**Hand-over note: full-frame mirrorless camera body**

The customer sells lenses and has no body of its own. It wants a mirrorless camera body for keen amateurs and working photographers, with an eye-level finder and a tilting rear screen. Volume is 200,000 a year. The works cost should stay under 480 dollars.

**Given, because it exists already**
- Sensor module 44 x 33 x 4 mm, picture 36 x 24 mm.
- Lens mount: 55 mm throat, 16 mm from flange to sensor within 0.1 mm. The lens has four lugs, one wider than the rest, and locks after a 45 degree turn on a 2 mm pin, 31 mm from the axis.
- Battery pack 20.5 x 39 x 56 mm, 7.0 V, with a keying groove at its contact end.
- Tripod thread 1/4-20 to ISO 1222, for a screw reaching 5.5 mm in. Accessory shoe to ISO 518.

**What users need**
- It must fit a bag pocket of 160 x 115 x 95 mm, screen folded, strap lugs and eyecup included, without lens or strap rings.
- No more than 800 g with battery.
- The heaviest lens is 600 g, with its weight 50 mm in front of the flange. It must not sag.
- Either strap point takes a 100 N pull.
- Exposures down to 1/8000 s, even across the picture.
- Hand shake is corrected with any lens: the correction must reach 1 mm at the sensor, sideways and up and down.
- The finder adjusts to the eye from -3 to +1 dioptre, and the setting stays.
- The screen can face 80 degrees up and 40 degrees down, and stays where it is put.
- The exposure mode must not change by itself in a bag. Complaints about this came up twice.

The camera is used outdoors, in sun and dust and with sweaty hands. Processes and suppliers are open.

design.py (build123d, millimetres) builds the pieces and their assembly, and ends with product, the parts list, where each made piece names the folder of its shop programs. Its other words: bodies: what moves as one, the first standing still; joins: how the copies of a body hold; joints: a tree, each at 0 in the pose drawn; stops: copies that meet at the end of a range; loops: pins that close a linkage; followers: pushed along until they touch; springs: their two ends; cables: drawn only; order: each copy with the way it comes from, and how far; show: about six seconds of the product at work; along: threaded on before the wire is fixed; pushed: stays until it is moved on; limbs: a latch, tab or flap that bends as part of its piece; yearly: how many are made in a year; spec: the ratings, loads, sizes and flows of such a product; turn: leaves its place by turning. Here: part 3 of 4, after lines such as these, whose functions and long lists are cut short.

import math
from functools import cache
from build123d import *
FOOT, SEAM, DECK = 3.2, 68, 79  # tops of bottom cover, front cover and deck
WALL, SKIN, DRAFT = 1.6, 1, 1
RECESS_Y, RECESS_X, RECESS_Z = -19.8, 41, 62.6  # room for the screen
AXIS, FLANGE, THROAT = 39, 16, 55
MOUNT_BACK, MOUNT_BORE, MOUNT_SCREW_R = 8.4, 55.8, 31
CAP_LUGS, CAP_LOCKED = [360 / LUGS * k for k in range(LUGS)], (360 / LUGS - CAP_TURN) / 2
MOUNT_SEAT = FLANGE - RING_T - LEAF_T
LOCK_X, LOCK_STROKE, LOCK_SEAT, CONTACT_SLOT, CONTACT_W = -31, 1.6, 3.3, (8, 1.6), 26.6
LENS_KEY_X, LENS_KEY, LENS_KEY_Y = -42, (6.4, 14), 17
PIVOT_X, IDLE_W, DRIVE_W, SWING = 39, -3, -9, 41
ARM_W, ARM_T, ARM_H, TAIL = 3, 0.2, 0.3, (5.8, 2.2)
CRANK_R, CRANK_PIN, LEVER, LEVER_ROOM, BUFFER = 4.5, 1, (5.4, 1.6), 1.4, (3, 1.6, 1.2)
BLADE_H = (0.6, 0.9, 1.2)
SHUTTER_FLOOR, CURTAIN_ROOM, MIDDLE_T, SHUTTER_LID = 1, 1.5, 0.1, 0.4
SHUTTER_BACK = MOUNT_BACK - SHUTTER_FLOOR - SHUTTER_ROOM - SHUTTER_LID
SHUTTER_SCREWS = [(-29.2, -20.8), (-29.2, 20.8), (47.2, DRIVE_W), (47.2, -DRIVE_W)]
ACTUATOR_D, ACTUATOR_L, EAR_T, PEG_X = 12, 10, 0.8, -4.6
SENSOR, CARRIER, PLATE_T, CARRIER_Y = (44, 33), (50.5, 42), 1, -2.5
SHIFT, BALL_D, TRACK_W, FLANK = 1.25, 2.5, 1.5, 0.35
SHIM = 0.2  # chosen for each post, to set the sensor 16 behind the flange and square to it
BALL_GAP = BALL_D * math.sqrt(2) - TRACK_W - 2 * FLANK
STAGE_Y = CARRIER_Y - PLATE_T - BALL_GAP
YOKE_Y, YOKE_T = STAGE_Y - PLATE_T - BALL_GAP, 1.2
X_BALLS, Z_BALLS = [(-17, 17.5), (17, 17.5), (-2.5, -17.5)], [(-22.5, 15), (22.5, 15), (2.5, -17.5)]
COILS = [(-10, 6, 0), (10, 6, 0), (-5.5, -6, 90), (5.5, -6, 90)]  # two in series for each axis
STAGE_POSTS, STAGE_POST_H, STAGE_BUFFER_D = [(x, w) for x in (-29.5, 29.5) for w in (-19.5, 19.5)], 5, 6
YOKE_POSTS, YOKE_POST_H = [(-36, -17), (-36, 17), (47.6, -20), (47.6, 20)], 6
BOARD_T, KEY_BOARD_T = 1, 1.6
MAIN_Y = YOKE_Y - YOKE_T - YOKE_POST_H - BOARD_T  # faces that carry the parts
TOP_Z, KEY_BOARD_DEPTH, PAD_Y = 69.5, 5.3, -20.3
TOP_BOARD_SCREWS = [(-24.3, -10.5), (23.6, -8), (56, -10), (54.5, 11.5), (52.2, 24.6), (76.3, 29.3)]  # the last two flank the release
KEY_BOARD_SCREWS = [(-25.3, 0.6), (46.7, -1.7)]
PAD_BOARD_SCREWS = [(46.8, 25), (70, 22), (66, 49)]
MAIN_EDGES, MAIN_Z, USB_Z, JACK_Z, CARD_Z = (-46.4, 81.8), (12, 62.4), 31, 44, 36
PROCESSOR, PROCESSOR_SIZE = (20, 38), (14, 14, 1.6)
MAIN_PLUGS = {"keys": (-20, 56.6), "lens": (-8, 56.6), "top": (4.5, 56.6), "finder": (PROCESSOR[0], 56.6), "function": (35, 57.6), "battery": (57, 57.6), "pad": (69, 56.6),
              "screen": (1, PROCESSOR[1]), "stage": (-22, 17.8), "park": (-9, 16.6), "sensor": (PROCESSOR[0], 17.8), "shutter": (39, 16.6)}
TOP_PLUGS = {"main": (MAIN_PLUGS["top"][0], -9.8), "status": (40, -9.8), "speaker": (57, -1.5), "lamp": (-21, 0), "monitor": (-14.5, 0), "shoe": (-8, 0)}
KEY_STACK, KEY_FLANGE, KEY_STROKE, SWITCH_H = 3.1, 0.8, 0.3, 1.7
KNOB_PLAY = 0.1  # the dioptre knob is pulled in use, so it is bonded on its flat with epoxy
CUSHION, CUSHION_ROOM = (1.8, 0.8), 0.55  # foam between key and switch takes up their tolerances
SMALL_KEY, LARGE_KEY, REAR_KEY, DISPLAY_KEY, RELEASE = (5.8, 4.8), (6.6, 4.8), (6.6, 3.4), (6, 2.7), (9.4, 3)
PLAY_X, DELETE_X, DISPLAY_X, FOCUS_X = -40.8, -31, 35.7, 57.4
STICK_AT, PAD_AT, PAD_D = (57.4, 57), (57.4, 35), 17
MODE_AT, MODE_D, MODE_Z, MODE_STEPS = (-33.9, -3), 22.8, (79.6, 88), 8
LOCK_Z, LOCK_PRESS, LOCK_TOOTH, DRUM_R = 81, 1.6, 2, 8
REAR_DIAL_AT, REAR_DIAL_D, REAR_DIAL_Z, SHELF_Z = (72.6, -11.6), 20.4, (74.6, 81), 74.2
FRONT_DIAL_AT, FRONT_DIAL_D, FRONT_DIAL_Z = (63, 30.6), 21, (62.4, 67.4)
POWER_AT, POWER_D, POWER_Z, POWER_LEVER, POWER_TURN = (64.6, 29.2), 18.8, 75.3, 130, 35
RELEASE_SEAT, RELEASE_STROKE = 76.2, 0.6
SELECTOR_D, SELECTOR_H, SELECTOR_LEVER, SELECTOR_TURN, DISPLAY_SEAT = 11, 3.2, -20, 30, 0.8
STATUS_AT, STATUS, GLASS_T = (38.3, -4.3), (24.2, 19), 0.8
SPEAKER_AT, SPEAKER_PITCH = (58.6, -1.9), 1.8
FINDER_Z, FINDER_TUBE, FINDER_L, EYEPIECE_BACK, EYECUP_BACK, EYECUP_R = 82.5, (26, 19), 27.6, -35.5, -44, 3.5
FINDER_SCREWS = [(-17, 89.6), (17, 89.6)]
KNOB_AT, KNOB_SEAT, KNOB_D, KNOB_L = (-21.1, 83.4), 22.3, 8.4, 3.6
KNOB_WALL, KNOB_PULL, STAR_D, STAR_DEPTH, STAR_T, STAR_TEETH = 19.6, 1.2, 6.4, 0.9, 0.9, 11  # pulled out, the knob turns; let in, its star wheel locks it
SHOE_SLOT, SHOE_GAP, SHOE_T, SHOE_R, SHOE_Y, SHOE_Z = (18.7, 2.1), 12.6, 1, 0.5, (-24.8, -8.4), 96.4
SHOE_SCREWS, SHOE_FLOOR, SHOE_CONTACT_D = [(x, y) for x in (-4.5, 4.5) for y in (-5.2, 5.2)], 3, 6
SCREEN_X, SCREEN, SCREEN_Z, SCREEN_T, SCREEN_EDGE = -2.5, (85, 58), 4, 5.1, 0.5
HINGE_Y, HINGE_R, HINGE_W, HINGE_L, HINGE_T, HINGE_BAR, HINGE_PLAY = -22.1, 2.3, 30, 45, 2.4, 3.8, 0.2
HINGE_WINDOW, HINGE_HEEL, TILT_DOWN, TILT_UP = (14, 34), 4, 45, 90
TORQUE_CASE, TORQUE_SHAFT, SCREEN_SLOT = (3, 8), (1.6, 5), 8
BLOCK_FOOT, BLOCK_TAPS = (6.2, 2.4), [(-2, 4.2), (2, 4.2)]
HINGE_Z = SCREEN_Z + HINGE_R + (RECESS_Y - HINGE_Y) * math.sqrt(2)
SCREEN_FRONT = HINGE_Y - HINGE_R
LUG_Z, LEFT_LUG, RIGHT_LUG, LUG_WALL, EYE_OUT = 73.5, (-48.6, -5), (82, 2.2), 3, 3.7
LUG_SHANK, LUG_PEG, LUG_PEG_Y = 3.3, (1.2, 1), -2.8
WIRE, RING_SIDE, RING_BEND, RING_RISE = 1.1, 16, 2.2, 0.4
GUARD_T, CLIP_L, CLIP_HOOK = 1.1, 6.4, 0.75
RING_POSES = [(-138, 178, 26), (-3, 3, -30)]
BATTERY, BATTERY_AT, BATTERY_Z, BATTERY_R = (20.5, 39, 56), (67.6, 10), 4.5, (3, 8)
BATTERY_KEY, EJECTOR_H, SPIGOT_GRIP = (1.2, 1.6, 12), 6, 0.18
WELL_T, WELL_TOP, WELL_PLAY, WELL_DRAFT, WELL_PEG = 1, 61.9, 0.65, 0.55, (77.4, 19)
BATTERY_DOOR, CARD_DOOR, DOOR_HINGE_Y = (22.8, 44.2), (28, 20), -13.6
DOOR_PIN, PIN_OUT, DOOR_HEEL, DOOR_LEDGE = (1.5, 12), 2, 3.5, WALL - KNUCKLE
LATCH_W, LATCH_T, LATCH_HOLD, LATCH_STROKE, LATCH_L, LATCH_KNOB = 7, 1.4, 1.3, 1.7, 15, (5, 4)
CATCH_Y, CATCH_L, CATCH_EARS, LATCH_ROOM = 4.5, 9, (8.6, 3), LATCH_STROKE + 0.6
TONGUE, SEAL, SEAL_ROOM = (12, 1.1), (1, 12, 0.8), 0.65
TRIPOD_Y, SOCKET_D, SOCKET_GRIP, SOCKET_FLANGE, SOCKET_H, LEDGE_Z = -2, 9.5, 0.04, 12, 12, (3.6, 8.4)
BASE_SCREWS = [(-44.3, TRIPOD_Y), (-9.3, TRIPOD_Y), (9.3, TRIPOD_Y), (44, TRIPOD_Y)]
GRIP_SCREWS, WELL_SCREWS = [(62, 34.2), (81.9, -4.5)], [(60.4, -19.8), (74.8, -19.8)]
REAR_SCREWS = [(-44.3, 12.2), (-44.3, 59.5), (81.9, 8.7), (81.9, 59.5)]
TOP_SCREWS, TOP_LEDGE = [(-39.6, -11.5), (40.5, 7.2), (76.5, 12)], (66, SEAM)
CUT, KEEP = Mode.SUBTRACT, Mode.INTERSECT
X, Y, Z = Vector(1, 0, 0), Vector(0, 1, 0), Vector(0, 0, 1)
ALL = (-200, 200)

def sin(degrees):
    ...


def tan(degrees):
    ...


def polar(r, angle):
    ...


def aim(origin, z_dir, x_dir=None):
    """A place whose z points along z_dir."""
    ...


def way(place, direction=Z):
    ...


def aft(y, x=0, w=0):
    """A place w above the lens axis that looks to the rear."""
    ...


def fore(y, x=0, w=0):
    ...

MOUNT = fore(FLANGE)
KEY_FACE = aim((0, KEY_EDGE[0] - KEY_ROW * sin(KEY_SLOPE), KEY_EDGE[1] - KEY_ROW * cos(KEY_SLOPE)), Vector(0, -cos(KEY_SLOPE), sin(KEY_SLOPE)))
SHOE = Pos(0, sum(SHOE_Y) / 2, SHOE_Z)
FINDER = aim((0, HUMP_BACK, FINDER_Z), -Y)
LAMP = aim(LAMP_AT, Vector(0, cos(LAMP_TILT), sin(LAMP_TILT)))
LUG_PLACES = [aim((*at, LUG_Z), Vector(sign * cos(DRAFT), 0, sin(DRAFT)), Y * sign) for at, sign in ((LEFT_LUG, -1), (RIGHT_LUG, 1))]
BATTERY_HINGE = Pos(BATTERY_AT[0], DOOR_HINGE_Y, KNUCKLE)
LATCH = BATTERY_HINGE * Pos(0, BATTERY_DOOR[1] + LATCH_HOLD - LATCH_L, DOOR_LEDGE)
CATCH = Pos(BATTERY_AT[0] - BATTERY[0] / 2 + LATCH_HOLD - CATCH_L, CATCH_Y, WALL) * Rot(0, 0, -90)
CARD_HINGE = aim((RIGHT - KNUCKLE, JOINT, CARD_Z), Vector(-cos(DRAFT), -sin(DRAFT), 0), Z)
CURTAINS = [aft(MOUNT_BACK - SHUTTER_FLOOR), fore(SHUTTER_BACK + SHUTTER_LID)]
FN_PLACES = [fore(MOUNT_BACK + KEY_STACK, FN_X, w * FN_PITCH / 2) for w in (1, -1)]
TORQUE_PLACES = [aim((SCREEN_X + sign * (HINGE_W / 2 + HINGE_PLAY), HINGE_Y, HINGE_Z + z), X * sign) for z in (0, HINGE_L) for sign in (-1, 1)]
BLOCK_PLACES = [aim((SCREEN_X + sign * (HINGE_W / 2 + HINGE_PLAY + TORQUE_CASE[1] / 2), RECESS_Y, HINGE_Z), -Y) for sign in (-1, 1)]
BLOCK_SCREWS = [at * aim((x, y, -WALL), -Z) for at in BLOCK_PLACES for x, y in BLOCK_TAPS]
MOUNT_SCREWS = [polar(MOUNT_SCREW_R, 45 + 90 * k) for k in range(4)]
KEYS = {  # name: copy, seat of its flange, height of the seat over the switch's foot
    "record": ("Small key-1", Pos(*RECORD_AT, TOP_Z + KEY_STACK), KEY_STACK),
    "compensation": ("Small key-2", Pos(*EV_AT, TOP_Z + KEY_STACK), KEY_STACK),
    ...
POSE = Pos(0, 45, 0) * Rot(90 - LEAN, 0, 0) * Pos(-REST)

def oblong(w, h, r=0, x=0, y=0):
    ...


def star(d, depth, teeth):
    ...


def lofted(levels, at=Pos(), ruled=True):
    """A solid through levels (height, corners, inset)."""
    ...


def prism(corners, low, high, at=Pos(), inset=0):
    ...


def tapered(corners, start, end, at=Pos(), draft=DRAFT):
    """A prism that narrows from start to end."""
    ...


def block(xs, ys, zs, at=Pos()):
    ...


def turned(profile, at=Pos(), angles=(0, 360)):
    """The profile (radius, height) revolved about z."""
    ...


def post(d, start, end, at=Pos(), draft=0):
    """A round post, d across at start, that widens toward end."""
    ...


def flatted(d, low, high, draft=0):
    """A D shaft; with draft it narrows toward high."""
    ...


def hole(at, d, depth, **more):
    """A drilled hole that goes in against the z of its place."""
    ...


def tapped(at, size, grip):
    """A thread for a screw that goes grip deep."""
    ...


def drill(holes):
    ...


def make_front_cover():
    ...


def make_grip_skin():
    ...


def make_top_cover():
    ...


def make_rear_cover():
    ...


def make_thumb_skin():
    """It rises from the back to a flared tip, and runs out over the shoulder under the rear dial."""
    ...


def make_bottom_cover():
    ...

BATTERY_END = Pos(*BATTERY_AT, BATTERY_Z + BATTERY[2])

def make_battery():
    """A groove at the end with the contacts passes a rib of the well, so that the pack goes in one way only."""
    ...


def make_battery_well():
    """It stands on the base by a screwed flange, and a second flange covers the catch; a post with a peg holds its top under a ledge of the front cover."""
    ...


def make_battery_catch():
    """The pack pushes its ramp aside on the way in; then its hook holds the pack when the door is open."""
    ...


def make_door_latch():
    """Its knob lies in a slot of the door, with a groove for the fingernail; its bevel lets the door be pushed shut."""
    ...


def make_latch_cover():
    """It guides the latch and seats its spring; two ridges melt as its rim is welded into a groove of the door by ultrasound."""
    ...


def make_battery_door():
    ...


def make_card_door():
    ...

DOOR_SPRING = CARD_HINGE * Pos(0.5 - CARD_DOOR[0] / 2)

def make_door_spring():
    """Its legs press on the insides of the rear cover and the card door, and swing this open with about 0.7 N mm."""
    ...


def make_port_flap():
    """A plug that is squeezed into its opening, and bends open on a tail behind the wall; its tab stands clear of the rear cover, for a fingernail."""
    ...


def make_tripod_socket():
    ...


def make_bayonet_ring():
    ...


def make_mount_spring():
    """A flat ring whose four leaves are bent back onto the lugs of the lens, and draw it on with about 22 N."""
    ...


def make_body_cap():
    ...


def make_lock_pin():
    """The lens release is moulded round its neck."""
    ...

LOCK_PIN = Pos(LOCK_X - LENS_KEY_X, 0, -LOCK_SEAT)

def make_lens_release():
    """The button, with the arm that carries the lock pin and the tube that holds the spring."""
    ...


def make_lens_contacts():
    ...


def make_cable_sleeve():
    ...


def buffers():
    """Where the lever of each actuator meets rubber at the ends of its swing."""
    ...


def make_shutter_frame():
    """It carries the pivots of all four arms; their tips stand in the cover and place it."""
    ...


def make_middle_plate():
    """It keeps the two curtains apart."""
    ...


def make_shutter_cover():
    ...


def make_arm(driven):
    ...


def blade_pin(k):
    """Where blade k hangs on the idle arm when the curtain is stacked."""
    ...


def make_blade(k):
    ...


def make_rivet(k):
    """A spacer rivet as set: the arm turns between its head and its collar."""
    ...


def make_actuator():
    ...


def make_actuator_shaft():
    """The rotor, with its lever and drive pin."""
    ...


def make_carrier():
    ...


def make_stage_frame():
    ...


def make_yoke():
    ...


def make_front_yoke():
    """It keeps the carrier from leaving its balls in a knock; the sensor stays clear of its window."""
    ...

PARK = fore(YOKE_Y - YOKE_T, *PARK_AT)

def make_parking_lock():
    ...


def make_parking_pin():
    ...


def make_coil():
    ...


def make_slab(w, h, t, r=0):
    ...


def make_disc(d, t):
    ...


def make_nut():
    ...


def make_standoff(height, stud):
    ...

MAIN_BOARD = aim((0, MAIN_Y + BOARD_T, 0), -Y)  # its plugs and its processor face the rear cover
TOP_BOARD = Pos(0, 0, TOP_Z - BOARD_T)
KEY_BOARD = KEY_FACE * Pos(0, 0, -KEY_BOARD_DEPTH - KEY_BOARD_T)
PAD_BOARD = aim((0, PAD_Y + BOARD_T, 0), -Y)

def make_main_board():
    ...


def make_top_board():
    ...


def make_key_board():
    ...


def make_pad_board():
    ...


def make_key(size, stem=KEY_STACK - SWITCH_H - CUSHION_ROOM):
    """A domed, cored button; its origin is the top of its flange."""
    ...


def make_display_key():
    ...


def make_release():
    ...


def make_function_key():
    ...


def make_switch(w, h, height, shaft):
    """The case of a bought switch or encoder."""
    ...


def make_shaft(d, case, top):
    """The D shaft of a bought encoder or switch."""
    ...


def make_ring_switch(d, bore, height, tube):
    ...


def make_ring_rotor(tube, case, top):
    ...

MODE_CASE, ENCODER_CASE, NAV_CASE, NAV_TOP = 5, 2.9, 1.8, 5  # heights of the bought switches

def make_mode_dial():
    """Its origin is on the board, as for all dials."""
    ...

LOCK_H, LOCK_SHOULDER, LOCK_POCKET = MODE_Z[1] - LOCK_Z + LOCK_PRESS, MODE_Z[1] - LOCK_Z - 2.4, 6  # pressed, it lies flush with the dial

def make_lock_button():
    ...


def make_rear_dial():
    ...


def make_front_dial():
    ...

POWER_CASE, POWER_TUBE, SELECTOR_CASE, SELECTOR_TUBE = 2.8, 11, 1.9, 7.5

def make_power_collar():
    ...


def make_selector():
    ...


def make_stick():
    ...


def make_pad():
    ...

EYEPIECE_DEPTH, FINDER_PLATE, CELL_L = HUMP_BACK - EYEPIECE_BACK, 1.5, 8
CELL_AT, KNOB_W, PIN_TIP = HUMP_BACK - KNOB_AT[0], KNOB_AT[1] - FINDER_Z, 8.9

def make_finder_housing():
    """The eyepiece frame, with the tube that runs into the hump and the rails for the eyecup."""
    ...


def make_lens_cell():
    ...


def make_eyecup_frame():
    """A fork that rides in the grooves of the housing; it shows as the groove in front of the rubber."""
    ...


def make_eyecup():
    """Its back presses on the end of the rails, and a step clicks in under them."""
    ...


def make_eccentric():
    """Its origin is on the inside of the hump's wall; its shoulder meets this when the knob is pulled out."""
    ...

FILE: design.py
def make_dioptre_knob():
    r, rows = KNOB_D / 2, 4
    with BuildPart() as knob:
        add(prism(star(KNOB_D, 0.4, 24), 0, KNOB_L))
        add(turned([(0, 0), *[(r + (0.03 if k % 2 else -0.22), KNOB_L * k / (2 * rows)) for k in range(2 * rows + 1)], (0, KNOB_L)]), mode=KEEP)
        add(prism(star(STAR_D, STAR_DEPTH, STAR_TEETH), -STAR_T, 0, Rot(0, 0, 90)))  # a gap lies at its foot
        add(flatted(3.56 + KNOB_PLAY, -STAR_T, 3 - STAR_T), mode=CUT)
    return knob.part

SHOE_HOLES = [hole(Pos(x, y, SHOE_T), 1.8, SHOE_T + 0.3, countersink=3.1) for x, y in SHOE_SCREWS]

def make_shoe():
    (w, h), t, r, length = SHOE_SLOT, SHOE_T, SHOE_R, SHOE_Y[1] - SHOE_Y[0]
    with BuildPart() as shoe:
        with BuildSketch(Plane.XZ):
            with Locations((0, t + h / 2)):
                RectangleRounded(w + 2 * t, h + 2 * t, r + t)
                RectangleRounded(w, h, r, mode=CUT)
            with Locations((0, t + h)):
                Rectangle(SHOE_GAP, 3 * t, mode=CUT)
        extrude(amount=length / 2, both=True)
        with BuildSketch():
            Circle(SHOE_CONTACT_D / 2)
        extrude(amount=t, mode=CUT)
        drill(SHOE_HOLES)
    return shoe.part


def make_shoe_cover():
    (w, h), length = SHOE_SLOT, SHOE_Y[1] - SHOE_Y[0]
    with BuildPart() as cover:
        add(prism(oblong(w - 1.1, length, 0.6), 0, h - 0.2))
        for sign in (-1, 1):  # spring fingers that press on the walls of the shoe
            add(block((sign * 6.4, sign * 7.2), (-5, 4.5), ALL), mode=CUT)
            add(block((sign * 6.4, sign * w), (-5, -4.2), ALL), mode=CUT)
            add(prism([(sign * x, y) for x, y in ((8.5, -4.2), (w / 2 + 0.25, -3.7), (w / 2 + 0.25, -3.2), (8.5, -1))][::sign], 0, h - SHOE_R))
        add(tapered(oblong(SHOE_GAP - 0.3, length + 0.6, 0.4, 0, -0.5), 0, h + SHOE_T - 0.2))
        add(prism(oblong(w + 2, 1.2, 0.4, 0, -length / 2 - 0.6), 0, h + 0.4))
        add(prism(oblong(10.4, length - 3.2, 0.6), 0, 1), mode=CUT)
        for y in (-2.3, -4):
            add(lofted([(h, oblong(10, 1.2, 0.55, 0, y), 0), (h + SHOE_T + 0.2, oblong(10, 1.2, 0.55, 0, y), 0.12)]))
    return cover.part


# ---------------------------------------------------------------- screen

SCREEN_PLACE = aim((SCREEN_X, SCREEN_FRONT, SCREEN_Z + SCREEN[1] / 2), -Y)
SCREEN_PIVOT = HINGE_Z + HINGE_L - SCREEN_Z - SCREEN[1] / 2
SCREEN_LUGS = [(sign * (HINGE_W / 2 + HINGE_PLAY), sign * (HINGE_W / 2 + HINGE_PLAY + TORQUE_CASE[1])) for sign in (-1, 1)]
SCREEN_HOLES = [hole(aim((xs[1], SCREEN_PIVOT, -HINGE_R), X * math.copysign(1, xs[1])), TORQUE_CASE[0], TORQUE_CASE[1] + 1) for xs in SCREEN_LUGS]
ARM_HOLES = [hole(aim((sign * HINGE_W / 2, y, 0), X * sign), TORQUE_SHAFT[0], TORQUE_SHAFT[1] + 0.6) for y in (0, HINGE_L) for sign in (-1, 1)]


def screen_moulding():
    plan, grow, start = oblong(*SCREEN, 2), -SCREEN_T * tan(DRAFT), SCREEN_PIVOT + HINGE_BAR / 2 + 0.3
    open_arm = block(ALL, (-20, 0), (-5, HINGE_T / 2), Pos(0, SCREEN_PIVOT, -HINGE_R) * Rot(TILT_UP + TILT_DOWN, 0, 0) * Rot(0, 180, 0))
    with BuildPart() as case:
        add(lofted([(0, plan, 0), (SCREEN_T - SCREEN_EDGE, plan, grow), (SCREEN_T, plan, grow + SCREEN_EDGE)]))
        add(lofted([(1.3, plan, 1.4), (SCREEN_T, plan, 1.3)]), mode=CUT)
        for xs in SCREEN_LUGS:
            add(tapered(oblong(TORQUE_CASE[1], 6, 0, sum(xs) / 2, SCREEN_PIVOT), 0, SCREEN_FRONT - RECESS_Y, draft=0.6))
        for k in range(6):  # ribs that meet the arm when the screen lies level
            add(tapered(oblong(1.3, 5, 0, 5 * (k - 2.5), start + 2.5), 0, 0.2 - 2 * HINGE_R, draft=0.6) - open_arm)
        add(prism(oblong(HINGE_WINDOW[0], 2.5, 0.5, 0, SCREEN_PIVOT - SCREEN_SLOT), 0, 2), mode=CUT)
    return case.part


def make_screen_case():
    with BuildPart() as case:
        add(screen_moulding())
        drill(SCREEN_HOLES)
    return case.part


def arm_casting():
    reach, back = HINGE_R / sin(TILT_DOWN), HINGE_BAR / 2 - 0.1
    heel = [(-HINGE_HEEL, HINGE_HEEL - reach), (HINGE_T / 2 - reach, -HINGE_T / 2), (0, -HINGE_T / 2), (0, back), (0.1 - HINGE_HEEL, back)]
    with BuildPart() as arm:
        with BuildSketch():
            with Locations((0, HINGE_L / 2)):
                Rectangle(HINGE_W, HINGE_L)
        extrude(amount=HINGE_T / 2, both=True)
        add([tapered(oblong(*HINGE_WINDOW, 3, 0, HINGE_L / 2), sign * HINGE_T / 2, 0, draft=3) for sign in (-1, 1)], mode=CUT)
        for y in (0, HINGE_L):
            add(post(HINGE_BAR, -HINGE_W / 2, HINGE_W / 2, aim((0, y, 0), X)))
        add(prism(heel, -HINGE_W / 2, HINGE_W / 2, Plane.YZ.location))  # meets the rear cover at the end of the swing
    return arm.part


def make_hinge_arm():
    """A frame that takes the shaft of a torque hinge at each corner."""
    with BuildPart() as arm:
        add(arm_casting())
        drill(ARM_HOLES)
    return arm.part


BLOCK_HOLES = [
    hole(aim((TORQUE_CASE[1] / 2, 0, HINGE_R), X), TORQUE_CASE[0], TORQUE_CASE[1] + 1),
    *[tapped(aim((x, y, 0), -Z), 1.6, BLOCK_FOOT[1] + 0.2) for x, y in BLOCK_TAPS],
]


def block_casting():
    length, (reach, thickness) = TORQUE_CASE[1], BLOCK_FOOT
    with BuildPart() as casting:
        add(tapered(oblong(length, 2 * HINGE_R + 0.1), 0, 2 * HINGE_R))
        add(post(2 * HINGE_R, *ALL, aim((0, 0, HINGE_R), X)) + block(ALL, ALL, (0, HINGE_R)), mode=KEEP)
        add(tapered(oblong(length, reach, 0, 0, reach / 2), 0, thickness))
    return casting.part


def make_hinge_block():
    """It is screwed to the rear cover from inside, and takes the case of a torque hinge."""
    with BuildPart() as hinge_block:
        add(block_casting())
        drill(BLOCK_HOLES)
    return hinge_block.part


# ---------------------------------------------------------------- strap lugs

def lug_moulding():
    with BuildPart() as lug:
        add(turned([(0, 0.3 - LUG_WALL), (LUG_SHANK / 2, 0.3 - LUG_WALL), (LUG_SHANK / 2, 0), (3.7, 0), (3.7, 0.9), (3.3, 1.3), (0, 1.3)]))
        add(post(LUG_PEG[0], -LUG_PEG[1], 0, Pos(0, LUG_PEG_Y)))  # keeps it from turning
        with BuildSketch(Plane.YZ):
            with Locations((0, EYE_OUT)):
                Circle(3.1)
            with Locations((0, (EYE_OUT + 0.5) / 2)):
                Rectangle(6.2, EYE_OUT - 0.5)
        eye = extrude(amount=1.45, both=True, mode=Mode.PRIVATE)
        add(eye.fillet(0.6, [e for e in eye.edges() if abs(e.center().X) > 1.4 and e.center().Z > 1]))
        add(post(3.7, -5, 5, aim((0, 0, EYE_OUT), X)), mode=CUT)
    return lug.part


LUG_HOLES = [hole(aim((0, 0, 0.3 - LUG_WALL), -Z), 1.6, 3.6, tap=2, tap_depth=2.9)]


def make_strap_lug():
    with BuildPart() as lug:
        add(lug_moulding())
        drill(LUG_HOLES)
    return lug.part


def ring_corners():
    """A ring's origin is the centre of its bend in the eye."""
    return [(x, y - 2 * RING_BEND) for x, y in ((0, 0), polar(RING_SIDE, 60), polar(RING_SIDE, 120))]


def ring_points():
    """Ends and corners of a split ring of two turns."""
    corners = [Vector(corner) for corner in ring_corners()]
    return [corners[int(s // 1) % 3] + (corners[int(s // 1 + 1) % 3] - corners[int(s // 1) % 3]) * (s % 1) + Z * RING_RISE * (s - 1.5) for s in (-0.35, 0, 1, 2, 3, 4, 5, 5.55)]


def make_strap_ring():
    with BuildPart() as ring:
        with BuildLine() as path:
            FilletPolyline(*ring_points(), radius=RING_BEND)
        with BuildSketch(Plane(origin=path.line @ 0, z_dir=path.line % 0)):
            Circle(WIRE / 2)
        sweep(path=path.line)
    return ring.part


GUARD_CLIPS = [(Pos(0, -2 * RING_BEND) * Rot(0, 0, angle) * Pos(0, 0.57 * RING_SIDE), sign, RING_RISE * s) for angle, sign, s in ((-30, 1, 0.6), (30, -1, 2.4))]
GUARD_FLOOR = GUARD_CLIPS[0][2] - 1.25


def guard_windows():
    return [block((sign * (WIRE / 2 - CLIP_HOOK), sign * 0.65), (-CLIP_L / 2 + 1.2, CLIP_L / 2 - 1.2), (-4, z + 1.2), at) for at, sign, z in GUARD_CLIPS]


def make_ring_guard():
    """A frame that follows the ring and keeps it off the paint; two clips wrap round its sides."""
    ring, low, hook, half = [(*corner, RING_BEND) for corner in ring_corners()], GUARD_FLOOR, WIRE / 2 - CLIP_HOOK, CLIP_L / 2
    with BuildPart() as guard:
        add(prism(ring, low - GUARD_T, low, inset=-1.2))
        fillet(guard.faces().sort_by(Axis.Z)[0].edges(), 0.6)
        add(prism(ring, low - GUARD_T, low, inset=1.3), mode=CUT)
        add(block(ALL, (-9, 1.9), ALL), mode=CUT)
        for at, sign, z in GUARD_CLIPS:
            section = [(0, low - GUARD_T), (1.85, low - GUARD_T, 0.9), (1.8, z + 2.5, 1.1), (hook + 0.4, z + 2.5, 0.5), (hook, z + 1.6), (hook, z + 1.2), (0.65, z + 1.2), (0.65, z - 1.25), (-0.8, z - 1.25), (-0.8, low - 0.5)]
            side_view = [(-half, low - GUARD_T, 0.8), (half, low - GUARD_T, 0.8), (half, low), (half - 0.8, z + 2.6, 1.4), (0.8 - half, z + 2.6, 1.4), (-half, low)]
            clip = prism([(sign * u, *rest) for u, *rest in section][::sign], -half, half, Plane.XZ.location) & prism(side_view, -3, 3, Plane.YZ.location)
            add(at * (clip - [block((-sign, sign * 0.65), (end * (half - 1.2), end * half), (z, 9)) for end in (-1, 1)]))
        add(guard_windows(), mode=CUT)
    return guard.part


RING_PLACES = [Pos(at.position + way(at) * EYE_OUT) * Rot(0, lean, twist) * aim((0, 0, 1.55), -X, -Y) * Rot(0, 0, swing) for at, (lean, twist, swing) in zip(LUG_PLACES, RING_POSES)]


# ---------------------------------------------------------------- standard parts

def make_screw(d, length, sunk=0):
    """A pan head, or a countersunk one that is sunk across."""
    head = [(d / 2, (d - sunk) / 2), (sunk / 2, 0), (0, 0)] if sunk else [(d / 2, 0), (0.97 * d, 0), (0.97 * d, 0.42 * d), (0.6 * d, 0.8 * d), (0, 0.8 * d)]
    with BuildPart() as screw:
        add(turned([(0, -length), (d / 2, -length), *head]))
        with BuildSketch(Plane.XY.offset(head[-1][1])):
            Rectangle(d, 0.22 * d)
            Rectangle(0.22 * d, d)
        extrude(amount=-0.4 * d, mode=CUT)
    return screw.part


def make_tube(d, bore, length):
    with BuildPart() as tube:
        add(post(d, 0, length))
        add(post(bore, 0, length), mode=CUT)
    return tube.part


LOCK_SPRING = dict(wire=0.32, outer=2.4, active_coils=9, free_length=10, fitted_length=LOCK_POCKET + LOCK_PRESS)  # 3 to 5 N
RELEASE_SPRING = dict(wire=0.45, outer=3.1, active_coils=26, free_length=26.5, fitted_length=LENS_KEY_Y - 1.6 - YOKE_Y)  # 3.3 to 4.7 N
LATCH_SPRING = dict(wire=0.2, outer=1.4, active_coils=16, free_length=8.8, fitted_length=7.5)  # 0.7 to 1.7 N
KNOB_SPRING = dict(wire=0.4, outer=5.6, active_coils=2.5, free_length=6, fitted_length=4.4)  # 1.1 to 2 N
BATTERY_SPRING = dict(wire=0.4, outer=6.6, active_coils=4, free_length=17, fitted_length=EJECTOR_H)  # 3 N; it lifts the pack by 8


def make_spring(sizes):
    return make_tube(sizes["outer"], sizes["outer"] - 2 * sizes["wire"], sizes["fitted_length"])


def make_battery_contacts():
    drop = WELL_TOP - BATTERY_Z - BATTERY[2]
    with BuildPart() as contacts:
        add(prism(oblong(9.94, 4.94), -WELL_T, 0))
        add(prism(oblong(12, 7), 0, 0.5))
        for x in (-3, 0, 3):
            add(post(1.4, -drop, 0, Pos(x)))
    return contacts.part


def seats(piece):
    return [at for copy, at, _ in sorted(KEYS.values(), key=lambda key: key[0]) if copy.startswith(piece)]


SWITCHES = [at * Pos(0, 0, -depth) for _, at, depth in KEYS.values()]
MODE, REAR_DIAL, POWER = (Pos(*at, TOP_Z) for at in (MODE_AT, REAR_DIAL_AT, POWER_AT))
FRONT_DIAL = aim((*FRONT_DIAL_AT, TOP_Z - BOARD_T), -Z)
SELECTOR = KEY_FACE * Pos(DISPLAY_X, 0, -KEY_BOARD_DEPTH)
STICK, PAD = (aim((x, PAD_Y, z), -Y) for x, z in (STICK_AT, PAD_AT))
DIOPTRE = aim((KNOB_WALL, *KNOB_AT), X)
LATCH_SEATS = [at * aim((0, -LATCH_ROOM, LATCH_T / 2), Y) for at in (LATCH, CATCH)]
ACTUATORS = [fore(SHUTTER_BACK, PIVOT_X, w) for w in (DRIVE_W, -DRIVE_W)]
SMALL_SCREWS = [
    *[aim((x, y, TOP_Z - BOARD_T), -Z) for x, y in TOP_BOARD_SCREWS],
    *[KEY_BOARD * Pos(x, y) * Rot(180, 0, 0) for x, y in KEY_BOARD_SCREWS],
    *[PAD_BOARD * Pos(x, y) * Rot(180, 0, 0) for x, y in PAD_BOARD_SCREWS],
    *[FINDER * Pos(x, z - FINDER_Z, FINDER_PLATE) for x, z in FINDER_SCREWS],
]

if __name__ == "__main__":
    rear_key, small_key, large_key, function_key = make_key(REAR_KEY), make_key(SMALL_KEY), make_key(LARGE_KEY), make_function_key()
    switch, plunger = make_switch(3, 2.5, SWITCH_H - KEY_STROKE, 1.5), Pos(0, 0, 0.6) * make_disc(1.5, SWITCH_H - 0.6)
    encoder, nav_switch, nav_stem = make_switch(9, 9, ENCODER_CASE, 4), make_switch(7.4, 7.4, NAV_CASE, 2.3), make_shaft(2, NAV_CASE, NAV_TOP)
    drive_arm, idle_arm, blades, rivets = make_arm(True), make_arm(False), [make_blade(k) for k in range(3)], [make_rivet(k) for k in range(3)]
    actuator, actuator_shaft, ball = make_actuator(), make_actuator_shaft(), Sphere(BALL_D / 2)
    washer, spacer, cushion = make_tube(5, 2.2, 0.3), make_tube(3, 1.7, CURTAIN_ROOM), make_disc(*CUSHION)
    shutter_buffer, stage_buffer = make_tube(*BUFFER), make_tube(STAGE_BUFFER_D, 4, STAGE_POST_H)
    coil, magnet, stage_post, yoke_post = make_coil(), make_slab(10, 10, 2), make_standoff(STAGE_POST_H, 3), make_standoff(YOKE_POST_H, 5)
    lug, ring, guard, nut, shim, pin = make_strap_lug(), make_strap_ring(), make_ring_guard(), make_nut(), make_tube(4, 2.1, SHIM), make_disc(*DOOR_PIN)
    seal, latch_spring, hinge_block = make_slab(*SEAL), make_spring(LATCH_SPRING), make_hinge_block()
    torque_case = make_disc(TORQUE_CASE[0] + 0.04, TORQUE_CASE[1]) - post(TORQUE_SHAFT[0] + 0.1, 0, TORQUE_CASE[1] - 1)
    torque_shaft = post(TORQUE_SHAFT[0] + 0.04, -HINGE_PLAY - TORQUE_SHAFT[1], TORQUE_CASE[1] - 1)
    sunk4, m16x4, m16x6, m16x8, tapping = (make_screw(*size) for size in ((1.6, 4, 3), (1.6, 4), (1.6, 6), (1.6, 8), (1.7, 5)))
    m2x3, m2x4, m2x6, m2x8, sunk6 = *(make_screw(2, length) for length in (3, 4, 6, 8)), make_screw(2, 6, sunk=4.48)
    pins = [[at * Pos(blade_pin(k)) * Pos(0, w) for at in CURTAINS for w in (0, DRIVE_W - IDLE_W)] for k in range(3)]
    assembly = Compound(children=[
        make_front_cover(),  # Front cover-1
        make_top_cover(),  # Top cover-1
        make_rear_cover(),  # Rear cover-1
        make_bottom_cover(),  # Bottom cover-1
        make_grip_skin(),  # Grip skin-1
        make_thumb_skin(),  # Thumb skin-1
        make_battery_well(),  # Battery well-1
        BATTERY_HINGE * make_battery_door(),  # Battery door-1
        LATCH * make_door_latch(),  # Door latch-1
        LATCH * make_latch_cover(),  # Latch cover-1
        CARD_HINGE * make_card_door(),  # Card door-1

        DOOR_SPRING * make_door_spring(),  # Door spring-1
        *[CARD_HINGE * Pos(sign * (CARD_DOOR[0] - SEAL[0] - 0.2) / 2, 3 + SEAL[1] / 2, DOOR_LEDGE + SEAL_ROOM - SEAL[2]) * seal for sign in (-1, 1)],  # Door seal
        *[at * aim((sign * (door[0] / 2 + PIN_OUT), 0, 0), X * -sign) * pin for at, door in ((BATTERY_HINGE, BATTERY_DOOR), (CARD_HINGE, CARD_DOOR)) for sign in (-1, 1)],  # Door pin
        make_port_flap(),  # Port flap-1
        Pos(0, TRIPOD_Y) * make_tripod_socket(),  # Tripod socket-1
        make_battery(),  # Battery-1
        BATTERY_END * make_spring(BATTERY_SPRING),  # Battery spring-1
        CATCH * make_battery_catch(),  # Battery catch-1
        *[at * latch_spring for at in LATCH_SEATS],  # Latch spring
        Pos(BATTERY_AT[0], -4, WELL_TOP) * make_battery_contacts(),  # Battery contacts-1
        MOUNT * make_bayonet_ring(),  # Bayonet ring-1
        fore(MOUNT_SEAT) * make_mount_spring(),  # Mount spring-1
        MOUNT * Rot(0, 0, CAP_LOCKED) * make_body_cap(),  # Body cap-1
        fore(MOUNT_BACK + WALL) * make_lens_contacts(),  # Lens contacts-1
        fore(MOUNT_BACK, 0, CONTACT_W) * make_cable_sleeve(),  # Cable sleeve-1
        fore(MOUNT_BACK, LENS_KEY_X) * make_lens_release(),  # Lens release-1
        fore(MOUNT_BACK, LENS_KEY_X) * LOCK_PIN * make_lock_pin(),  # Lock pin-1
        fore(YOKE_Y, LENS_KEY_X) * make_spring(RELEASE_SPRING),  # Lens release spring-1
        aft(MOUNT_BACK) * make_shutter_frame(),  # Shutter frame-1
        CURTAINS[0] * Pos(0, 0, CURTAIN_ROOM) * make_middle_plate(),  # Middle plate-1
        *[CURTAINS[1] * Pos(x, w) * spacer for x, w in SHUTTER_SCREWS],  # Shutter spacer
        aft(SHUTTER_BACK + SHUTTER_LID) * make_shutter_cover(),  # Shutter cover-1
        *[at * Pos(PIVOT_X, DRIVE_W, ARM_H) * Rot(0, 0, 180 + SWING) * drive_arm for at in CURTAINS],  # Drive arm
        *[at * Pos(PIVOT_X, IDLE_W, ARM_H) * Rot(0, 0, 180 + SWING) * idle_arm for at in CURTAINS],  # Idle arm
        *[at * Pos(0, 0, BLADE_H[0]) * blades[0] for at in pins[0][::2]],  # Slit blade
        *[at * Pos(0, 0, BLADE_H[1]) * blades[1] for at in pins[1][::2]],  # Middle blade
        *[at * Pos(0, 0, BLADE_H[2]) * blades[2] for at in pins[2][::2]],  # Last blade
        *[at * rivets[0] for at in pins[0]],  # Short rivet
        *[at * rivets[1] for at in pins[1]],  # Middle rivet
        *[at * rivets[2] for at in pins[2]],  # Long rivet
        *[at * actuator for at in ACTUATORS],  # Actuator
        *[at * Rot(0, 0, sign * SWING) * actuator_shaft for at, sign in zip(ACTUATORS, (-1, 1))],  # Actuator shaft
        *[aft(SHUTTER_BACK, x, w) * shutter_buffer for x, w in buffers()],  # Shutter buffer
        fore(CARRIER_Y) * make_slab(*SENSOR, 4, 1),  # Sensor-1
        fore(CARRIER_Y + 4) * make_slab(38, 27, 1.8),  # Filter-1
        aft(CARRIER_Y) * make_carrier(),  # Carrier-1
        aft(STAGE_Y) * make_stage_frame(),  # Stage frame-1
        aft(YOKE_Y) * make_yoke(),  # Yoke-1
        aft(YOKE_Y + STAGE_POST_H + PLATE_T) * make_front_yoke(),  # Front yoke-1
        *[aft(y + BALL_GAP / 2, x, w) * ball for y, places in ((YOKE_Y, X_BALLS), (STAGE_Y, Z_BALLS)) for x, w in places],  # Ball
        *[aft(CARRIER_Y - PLATE_T, x, w) * Rot(0, 0, turn) * coil for x, w, turn in COILS],  # Coil
        *[fore(YOKE_Y, x, w) * magnet for x, w, _ in COILS],  # Magnet
        PARK * make_parking_lock(),  # Parking lock-1
        PARK * make_parking_pin(),  # Parking pin-1
        *[fore(YOKE_Y, x, w) * stage_buffer for x, w in STAGE_POSTS],  # Stage buffer
        *[fore(YOKE_Y, x, w) * stage_post for x, w in STAGE_POSTS],  # Stage post
        *[aft(YOKE_Y - YOKE_T, x, w) * nut for x, w in STAGE_POSTS],  # Stage nut
        *[fore(YOKE_Y, x, w) * shim for x, w in YOKE_POSTS],  # Stage shim
        *[aft(YOKE_Y - YOKE_T, x, w) * yoke_post for x, w in YOKE_POSTS],  # Board post
        MAIN_BOARD * make_main_board(),  # Main board-1
        MAIN_BOARD * Pos(*PROCESSOR, BOARD_T) * make_slab(*PROCESSOR_SIZE),  # Processor-1
        MAIN_BOARD * Pos(*PROCESSOR, BOARD_T + PROCESSOR_SIZE[2]) * make_slab(*PROCESSOR_SIZE[:2], 1.5),  # Thermal pad-1
        TOP_BOARD * make_top_board(),  # Top board-1
        KEY_BOARD * make_key_board(),  # Key board-1
        PAD_BOARD * make_pad_board(),  # Pad board-1
        *[at * small_key for at in seats("Small key")],  # Small key
        *[at * large_key for at in seats("Large key")],  # Large key
        *[at * rear_key for at in seats("Rear key")],  # Rear key
        *[at * function_key for at in FN_PLACES],  # Function key
        KEYS["display"][1] * make_display_key(),  # Display key-1
        *[at * switch for at in SWITCHES],  # Key switch
        *[at * plunger for at in SWITCHES],  # Key plunger
        *[at * Pos(0, 0, SWITCH_H) * cushion for at in SWITCHES],  # Key cushion
        Pos(*POWER_AT, RELEASE_SEAT) * make_release(),  # Release button-1
        POWER * make_switch(4.4, 4.4, SWITCH_H - KEY_STROKE, 1.5),  # Release switch-1
        POWER * Pos(0, 0, 1) * make_disc(1.5, 1),  # Release plunger-1
        POWER * Rot(0, 0, POWER_LEVER) * make_power_collar(),  # Power collar-1
        POWER * make_ring_switch(13.6, 8, POWER_CASE, POWER_TUBE),  # Power switch-1
        POWER * Rot(0, 0, POWER_LEVER) * make_ring_rotor(POWER_TUBE, POWER_CASE, RELEASE_SEAT - KEY_FLANGE - RELEASE_STROKE - TOP_Z),  # Power rotor-1
        SELECTOR * Rot(0, 0, SELECTOR_LEVER) * make_selector(),  # Selector-1
        SELECTOR * make_ring_switch(9, 5, SELECTOR_CASE, SELECTOR_TUBE),  # Selector switch-1
        SELECTOR * Rot(0, 0, SELECTOR_LEVER) * make_ring_rotor(SELECTOR_TUBE, SELECTOR_CASE, 4.7),  # Selector rotor-1
        MODE * make_mode_dial(),  # Mode dial-1
        MODE * make_switch(11, 10.5, MODE_CASE, 6),  # Mode switch-1
        MODE * make_shaft(6, MODE_CASE, LOCK_Z - LOCK_PRESS - TOP_Z),  # Mode shaft-1
        Pos(*MODE_AT, LOCK_Z) * make_lock_button(),  # Lock button-1
        Pos(*MODE_AT, LOCK_Z - LOCK_PRESS) * make_spring(LOCK_SPRING),  # Lock spring-1
        REAR_DIAL * make_rear_dial(),  # Rear dial-1
        REAR_DIAL * encoder,  # Rear encoder-1
        REAR_DIAL * make_shaft(4, ENCODER_CASE, REAR_DIAL_Z[1] - WALL - TOP_Z),  # Rear encoder shaft-1
        FRONT_DIAL * make_front_dial(),  # Front dial-1
        FRONT_DIAL * encoder,  # Front encoder-1
        FRONT_DIAL * make_shaft(4, ENCODER_CASE, 6),  # Front encoder shaft-1
        STICK * make_stick(),  # Joystick-1
        PAD * make_pad(),  # Four way pad-1
        *[at * nav_switch for at in (STICK, PAD)],  # Tilt switch
        *[at * nav_stem for at in (STICK, PAD)],  # Tilt stem
        Pos(*STATUS_AT, DECK - GLASS_T) * make_slab(*STATUS, GLASS_T, 1),  # Status window-1
        Pos(*STATUS_AT, DECK - GLASS_T - 1.4) * make_slab(STATUS[0] - 3.4, STATUS[1] - 3.4, 1.4, 0.5),  # Status display-1
        Pos(*SPEAKER_AT, DECK - WALL - 2) * make_disc(8, 2),  # Speaker-1
        LAMP * Pos(0, 0, -3.4) * make_disc(4.45, 3.4),  # Focus lamp-1
        FINDER * make_finder_housing(),  # Finder housing-1
        FINDER * Pos(0, 0, CELL_AT) * make_lens_cell(),  # Lens cell-1
        FINDER * Pos(0, 0, CELL_AT + CELL_L / 2 - 7.2) * make_slab(17, 13, 6, 1),  # Finder lens-1
        FINDER * Pos(0, 0, FINDER_PLATE) * make_slab(22, 15, GLASS_T, 2),  # Eyepiece glass-1
        FINDER * Pos(0, 0, -FINDER_L - 2) * make_slab(*FINDER_TUBE, 2, 2),  # Finder display-1
        FINDER * Pos(0, 0, EYEPIECE_DEPTH) * make_eyecup_frame(),  # Eyecup frame-1
        FINDER * Pos(0, 0, EYEPIECE_DEPTH) * make_eyecup(),  # Eyecup-1
        DIOPTRE * make_eccentric(),  # Eccentric-1
        DIOPTRE * Pos(0, 0, KNOB_SEAT - KNOB_WALL + STAR_T) * make_dioptre_knob(),  # Dioptre knob-1
        DIOPTRE * Rot(180, 0, 0) * make_spring(KNOB_SPRING),  # Knob spring-1
        SHOE * make_shoe(),  # Shoe-1
        SHOE * Pos(0, 0, -SHOE_FLOOR) * make_disc(SHOE_CONTACT_D - 0.04, SHOE_FLOOR + SHOE_T),  # Shoe contact-1
        SHOE * Pos(0, 0, SHOE_T) * make_shoe_cover(),  # Shoe cover-1
        SCREEN_PLACE * make_screen_case(),  # Screen case-1
        SCREEN_PLACE * Pos(0, 0, 1.3) * make_slab(SCREEN[0] - 3.2, SCREEN[1] - 3.2, 3.6, 0.6),  # Screen-1
        aim((SCREEN_X, HINGE_Y, HINGE_Z), -Y) * make_hinge_arm(),  # Hinge arm-1
        *[at * hinge_block for at in BLOCK_PLACES],  # Hinge block
        *[at * torque_case for at in TORQUE_PLACES],  # Torque case
        *[at * torque_shaft for at in TORQUE_PLACES],  # Torque shaft
        *[at * lug for at in LUG_PLACES],  # Strap lug
        *[at * ring for at in RING_PLACES],  # Strap ring
        *[at * guard for at in RING_PLACES],  # Ring guard
        *[MOUNT * Pos(*at) * sunk6 for at in MOUNT_SCREWS],  # Mount screw
        *[aft(SHUTTER_BACK - EAR_T * (x > 0), x, w) * m16x8 for x, w in SHUTTER_SCREWS],  # Shutter screw
        *[fore(YOKE_Y + STAGE_POST_H + PLATE_T, x, w) * m2x4 for x, w in STAGE_POSTS],  # Stage screw
        *[aft(MAIN_Y, x, w) * m2x4 for x, w in YOKE_POSTS],  # Board screw
        *[at * m16x4 for at in SMALL_SCREWS],  # Small screw

        *[SHOE * Pos(x, y, SHOE_T) * sunk4 for x, y in SHOE_SCREWS],  # Shoe screw
        *[at * sunk4 for at in BLOCK_SCREWS],  # Hinge screw
        *[at * Pos(0, 0, -LUG_WALL - 0.3) * washer for at in LUG_PLACES],  # Lug washer
        *[at * aim((0, 0, -LUG_WALL - 0.3), -Z) * m2x3 for at in LUG_PLACES],  # Lug screw
        *[aim((x, y, TOP_LEDGE[0]), -Z) * m2x6 for x, y in TOP_SCREWS],  # Top screw
        *[aim((x, RECESS_Y, z), -Y) * m2x8 for x, z in REAR_SCREWS],  # Rear screw
        *[aim((x, y, WALL), -Z) * m2x6 for x, y in BASE_SCREWS],  # Base screw
        *[aim((x, y, WALL), -Z) * m16x6 for x, y in GRIP_SCREWS],  # Grip screw
        *[aim((x, y, WALL), -Z) * tapping for x, y in WELL_SCREWS],  # Well screw
    ])
    assembly.locate(POSE)


# ---------------------------------------------------------------- the product

def spot(place, *offset):
    return [round(v, 4) for v in (POSE * place * Pos(*offset or (0, 0, 0))).position]


def toward(direction):
    return [round(v, 6) for v in way(POSE, direction)]


def copies(piece, count, first=1):
    return [f"{piece}-{k}" for k in range(first, first + count)]


def made(name, material, finish, **more):
    return {name: {"folder": name.lower().replace(" ", "_"), "material": material, "finish": finish, **more}}


def bought(names, what, finish="black plastic", **more):
    return {name: {"bought": what, "finish": finish, **more} for name in names.split(", ")}


def joint(name, kind, place, limits=None, on="frame", axis=Z, **more):
    return {"name": name, "type": kind, "on": on, "moves": name, "at": spot(place), "axis": toward(way(place, axis)), **({"range": limits} if limits else {}), **more}


def stop(name, at, a, b):
    return {"joint": name, "at": at, "between": [a, b]}


def put(names, side=None, travel=20, **more):
    return {"put": names.split(", ") if isinstance(names, str) else names, **({"from": toward(side), "travel": travel} if side else {}), **more}


def group(name, steps, *side, **more):
    return [{"group": name, "steps": steps}, put("@" + name, *side, **more)]


def standoff_threads(height, stud):
    return [{"male": True, "d": 2, "pitch": 0.4, "from": [0, 0, 0], "to": [0, 0, -stud]}, {"male": False, "d": 2, "pitch": 0.4, "from": [0, 0, height], "to": [0, 0, height - 4]}]


BLACK, GLOSS, PAINT, RUBBER = "#1b1b1c plastic", "#070708 plastic", "#222223 paint", "black rubber"
CASTING = "aluminium A380"
PIECES = [
    *[made(name, CASTING, PAINT) for name in ("Front cover", "Top cover", "Rear cover")],
    *[made(name, "PC", BLACK) for name in ("Bottom cover", "Battery well", "Battery door", "Card door", "Body cap", "Shutter frame", "Finder housing", "Screen case", "Latch cover", "Eccentric", "Eyecup frame")],
    made("Shoe cover", "PC", BLACK, flexible=True),  # only its two fingers spring
    *[made(name, "ABS", BLACK) for name in ("Small key", "Large key", "Rear key", "Display key", "Function key", "Release button", "Lens release", "Power collar", "Selector",
                                            "Front dial", "Joystick", "Four way pad", "Dioptre knob", "Lens cell")],
    *[made(name, "ABS", GLOSS) for name in ("Mode dial", "Rear dial")],
    *[made(name, "acetal (POM)", BLACK) for name in ("Ring guard", "Door latch", "Battery catch")],
    made("Lock button", "zinc", PAINT),
    *[made(name, "rubber EPDM", RUBBER) for name in ("Grip skin", "Thumb skin", "Port flap", "Eyecup")],
    *[made(name, "stainless spring steel 301", "blackened steel") for name in ("Shutter cover", "Middle plate", "Drive arm", "Idle arm")],
    *[made(name, "aluminium 7075-T6", "black anodised aluminium") for name in ("Slit blade", "Middle blade", "Last blade")],
    *[made(name, "stainless steel 420", "stainless steel") for name in ("Carrier", "Stage frame", "Yoke")],
    made("Front yoke", "stainless steel 430", "stainless steel"),
    *[made(name, "FR4", "green") for name in ("Main board", "Top board", "Key board", "Pad board")],
    *[made(name, "spring steel", "steel") for name in ("Lock spring", "Lens release spring", "Battery spring", "Knob spring", "Latch spring", "Door spring")],
    *[made(name, "stainless steel 304", "chrome") for name in ("Strap lug", "Strap ring")],
    *[made(name, "aluminium A380", PAINT) for name in ("Hinge arm", "Hinge block")],
    made("Shoe", "steel DC01", "nickel"),
    made("Bayonet ring", "brass C360", "chrome"),
    made("Tripod socket", "stainless steel 304", "stainless steel"),
    made("Mount spring", "stainless spring steel 301", "stainless steel", flexible=True),
    bought("Battery", "lithium-ion battery pack 7.0 V 2280 mAh with protection and thermistor", grams=80),
    bought("Battery contacts", "sprung battery connector, 3 poles, 4 A", grams=0.4),
    bought("Lens contacts", "spring contact block, 11 poles", grams=0.6),
    bought("Shoe contact", "flash contact insert", grams=0.2),
    bought("Sensor", "CMOS image sensor module 35.9 x 23.9, 24.5 MP, 8 lanes on a 40-way tail", "#24403a plastic", grams=14),
    bought("Filter", "low-pass and infrared filter glass 38 x 27", "clear", material="glass"),
    bought("Processor", "image processor BGA 14 x 14 with 1 GB of memory stacked on it, 1.5 W", grams=0.8),
    bought("Thermal pad", "soft silicone thermal pad 14 x 14 x 1.5", "grey rubber", material="silicone"),
    bought("Coil", "bonded flat voice coil 10 ohm with Hall sensor", "copper", grams=1),
    bought("Magnet", "two-pole neodymium magnet 10 x 10 x 2", "nickel", grams=1.5),
    bought("Actuator, Actuator shaft", "bistable rotary shutter actuator 12 mm, 7 V 5 ohm, 6 N mm, with lever and magnetic detent", "steel"),
    bought("Parking lock, Parking pin", "latching solenoid 8 x 5, 7 V 20 ohm, stroke 1.1", "steel"),
    bought("Torque case, Torque shaft", "torque hinge insert 3 x 8, 60 N mm, knurled case and shaft", "steel"),
    bought("Key switch, Key plunger", "tactile switch 3 x 2.5, 1.6 N, travel 0.3"),
    bought("Release switch, Release plunger", "two-stage tactile switch, 1 N and 2.6 N"),
    bought("Power switch, Power rotor", "hollow-shaft rotary switch 14 mm, 2 detents"),
    bought("Selector switch, Selector rotor", "hollow-shaft rotary switch 9 mm, 2 detents"),
    bought("Mode switch, Mode shaft", "coded rotary switch, 8 detents"),
    bought("Rear encoder, Rear encoder shaft", "rotary encoder 9 mm, 20 detents, long shaft"),
    bought("Front encoder, Front encoder shaft", "rotary encoder 9 mm, 20 detents, short shaft"),
    bought("Tilt switch, Tilt stem", "four-way navigation switch with centre push, self-centring"),
    bought("Status window", "tinted cover glass 24.2 x 19", GLOSS, material="glass"),
    bought("Status display", "OLED display module 1 inch", grams=1.2),
    bought("Finder display", "OLED micro display 12.7 mm, 3.69 million dots, 4 lanes on a 24-way tail", grams=2.5),
    bought("Finder lens", "eyepiece lens, cemented, focal length 18, working distance 16", "clear", material="glass"),
    bought("Eyepiece glass", "cover glass 22 x 15", "clear", material="glass"),
    bought("Screen", "touch LCD module 80 mm, 4 lanes on a 24-way socket", GLOSS, grams=32),
    bought("Speaker", "speaker 8 mm, 8 ohm 0.3 W", grams=0.4),
    bought("Focus lamp", "LED lamp 4.5 mm, green, flat top", "clear", grams=0.1),
    *[bought(f"{name} rivet", f"spacer rivet 0.9, collar {h - ARM_H - ARM_T:.2f}", "steel", set=True) for name, h in zip(("Short", "Middle", "Long"), BLADE_H)],
    bought("Shutter spacer", "spacer sleeve 3 x 1.7 x 1.5", "brass"),
    bought("Stage shim", "shim washer 2 x 4, 0.05 to 0.4 thick", "steel"),
    *[bought(name, "silicone sleeve " + size, RUBBER, material="silicone") for name, size in (("Cable sleeve", "8 x 1.6, flat"), ("Shutter buffer", "3 x 1.6 x 1.2"), ("Stage buffer", "6 x 4 x 5"))],
    bought("Door seal", "self-adhesive silicone strip 1 x 0.8 x 12", RUBBER, material="silicone"),
    bought("Key cushion", "self-adhesive foam dot 1.8 x 0.8", RUBBER, material="foam"),
    bought("Lock pin", "stainless pin with neck 2 x 12", "stainless steel"),
    bought("Shoe screw, Hinge screw", "countersunk cross-recess screw M1.6 x 4, ISO 7046", "nickel", threads=[{"male": True, "d": 1.6, "pitch": 0.35, "from": [0, 0, -0.7], "to": [0, 0, -4]}]),
    bought("Stage post", "hexagon standoff M2 x 5, male and female", "brass", threads=standoff_threads(STAGE_POST_H, 3)),
    bought("Board post", "hexagon standoff M2 x 6, male and female", "brass", threads=standoff_threads(YOKE_POST_H, 5)),
    # Screws and nuts that run in metal are fitted with thread lock.
    *[bought(name, what, "steel") for name, what in (("Ball", "BALL 2.5"), ("Door pin", "ISO2338 1.5x12"), ("Stage nut", "ISO4032 M2"), ("Lug washer", "ISO7089 M2"), ("Mount screw", "ISO10642 M2x6"))],
    *[bought(name, what, "blackened steel") for name, what in (
        ("Shutter screw", "ISO7045 M1.6x8"), ("Grip screw", "ISO7045 M1.6x6"), ("Small screw", "ISO7045 M1.6x4"), ("Stage screw, Board screw", "ISO7045 M2x4"),
        ("Lug screw", "ISO7045 M2x3"), ("Top screw, Base screw", "ISO7045 M2x6"), ("Rear screw", "ISO7045 M2x8"), ("Well screw", "TAPPING 1.7x5"))],
]

SWITCH_NO = {name: k for k, name in enumerate(KEYS, 1)}
MENU_KEYS = [name for name in KEYS if name.startswith("menu")]
BOARD_KEYS = {"Top board-1": ["record", "compensation", "sensitivity"], "Key board-1": ["focus", "play", "delete", "display"], "Pad board-1": MENU_KEYS}
BLADES = list(zip(("Slit blade", "Middle blade", "Last blade"), ("Short rivet", "Middle rivet", "Long rivet")))
SLANT = way(KEY_FACE)


def switches(*names):
    return [f"{part}-{SWITCH_NO[name]}" for name in names for part in ("Key switch", "Key plunger")]


def switch_steps(names, side):
    return [step for name in names for step in (put(switches(name), side), put(f"Key cushion-{SWITCH_NO[name]}", side))]


def curtain_steps(n):
    inward = way(CURTAINS[n - 1])
    return [put(f"Drive arm-{n}, Idle arm-{n}"), *[step for blade, rivet in BLADES for step in (put(f"{blade}-{n}", inward, 3), put(copies(rivet, 2, 2 * n - 1), -inward, 3))]]


def cable(points, d=0.6, shift=0, finish="#c8781e plastic"):
    """A point is (x, y, z), and its body if that moves."""
    places = [Vector(*p[:3]) + X * shift for p in points]
    ways = [(places[min(k + 1, len(places) - 1)] - places[max(k - 1, 0)]).normalized() for k in range(len(places))]
    return {"d": d, "finish": finish, "through": [[(*p, "frame")[3], spot(Pos(at)), toward(w)] for p, at, w in zip(points, places, ways)]}


def leads(points, d=0.5):
    return [cable(points, d, side * 0.6 * d, finish) for side, finish in ((-1, "red plastic"), (1, "black plastic"))]


def from_main(name, *points):
    """Out of a plug on the back of the main board, past the board's edge and on."""
    x, z = MAIN_PLUGS[name]
    out, edge = (1, MAIN_Z[1]) if z > AXIS else (-1, MAIN_Z[0])
    return [(x, MAIN_Y - 0.5, z - 1.8 * out), (x, MAIN_Y - 1, edge + 0.5 * out), *points]


def from_top(name, *points):
    return [(*TOP_PLUGS[name], TOP_Z + 0.5), *points]
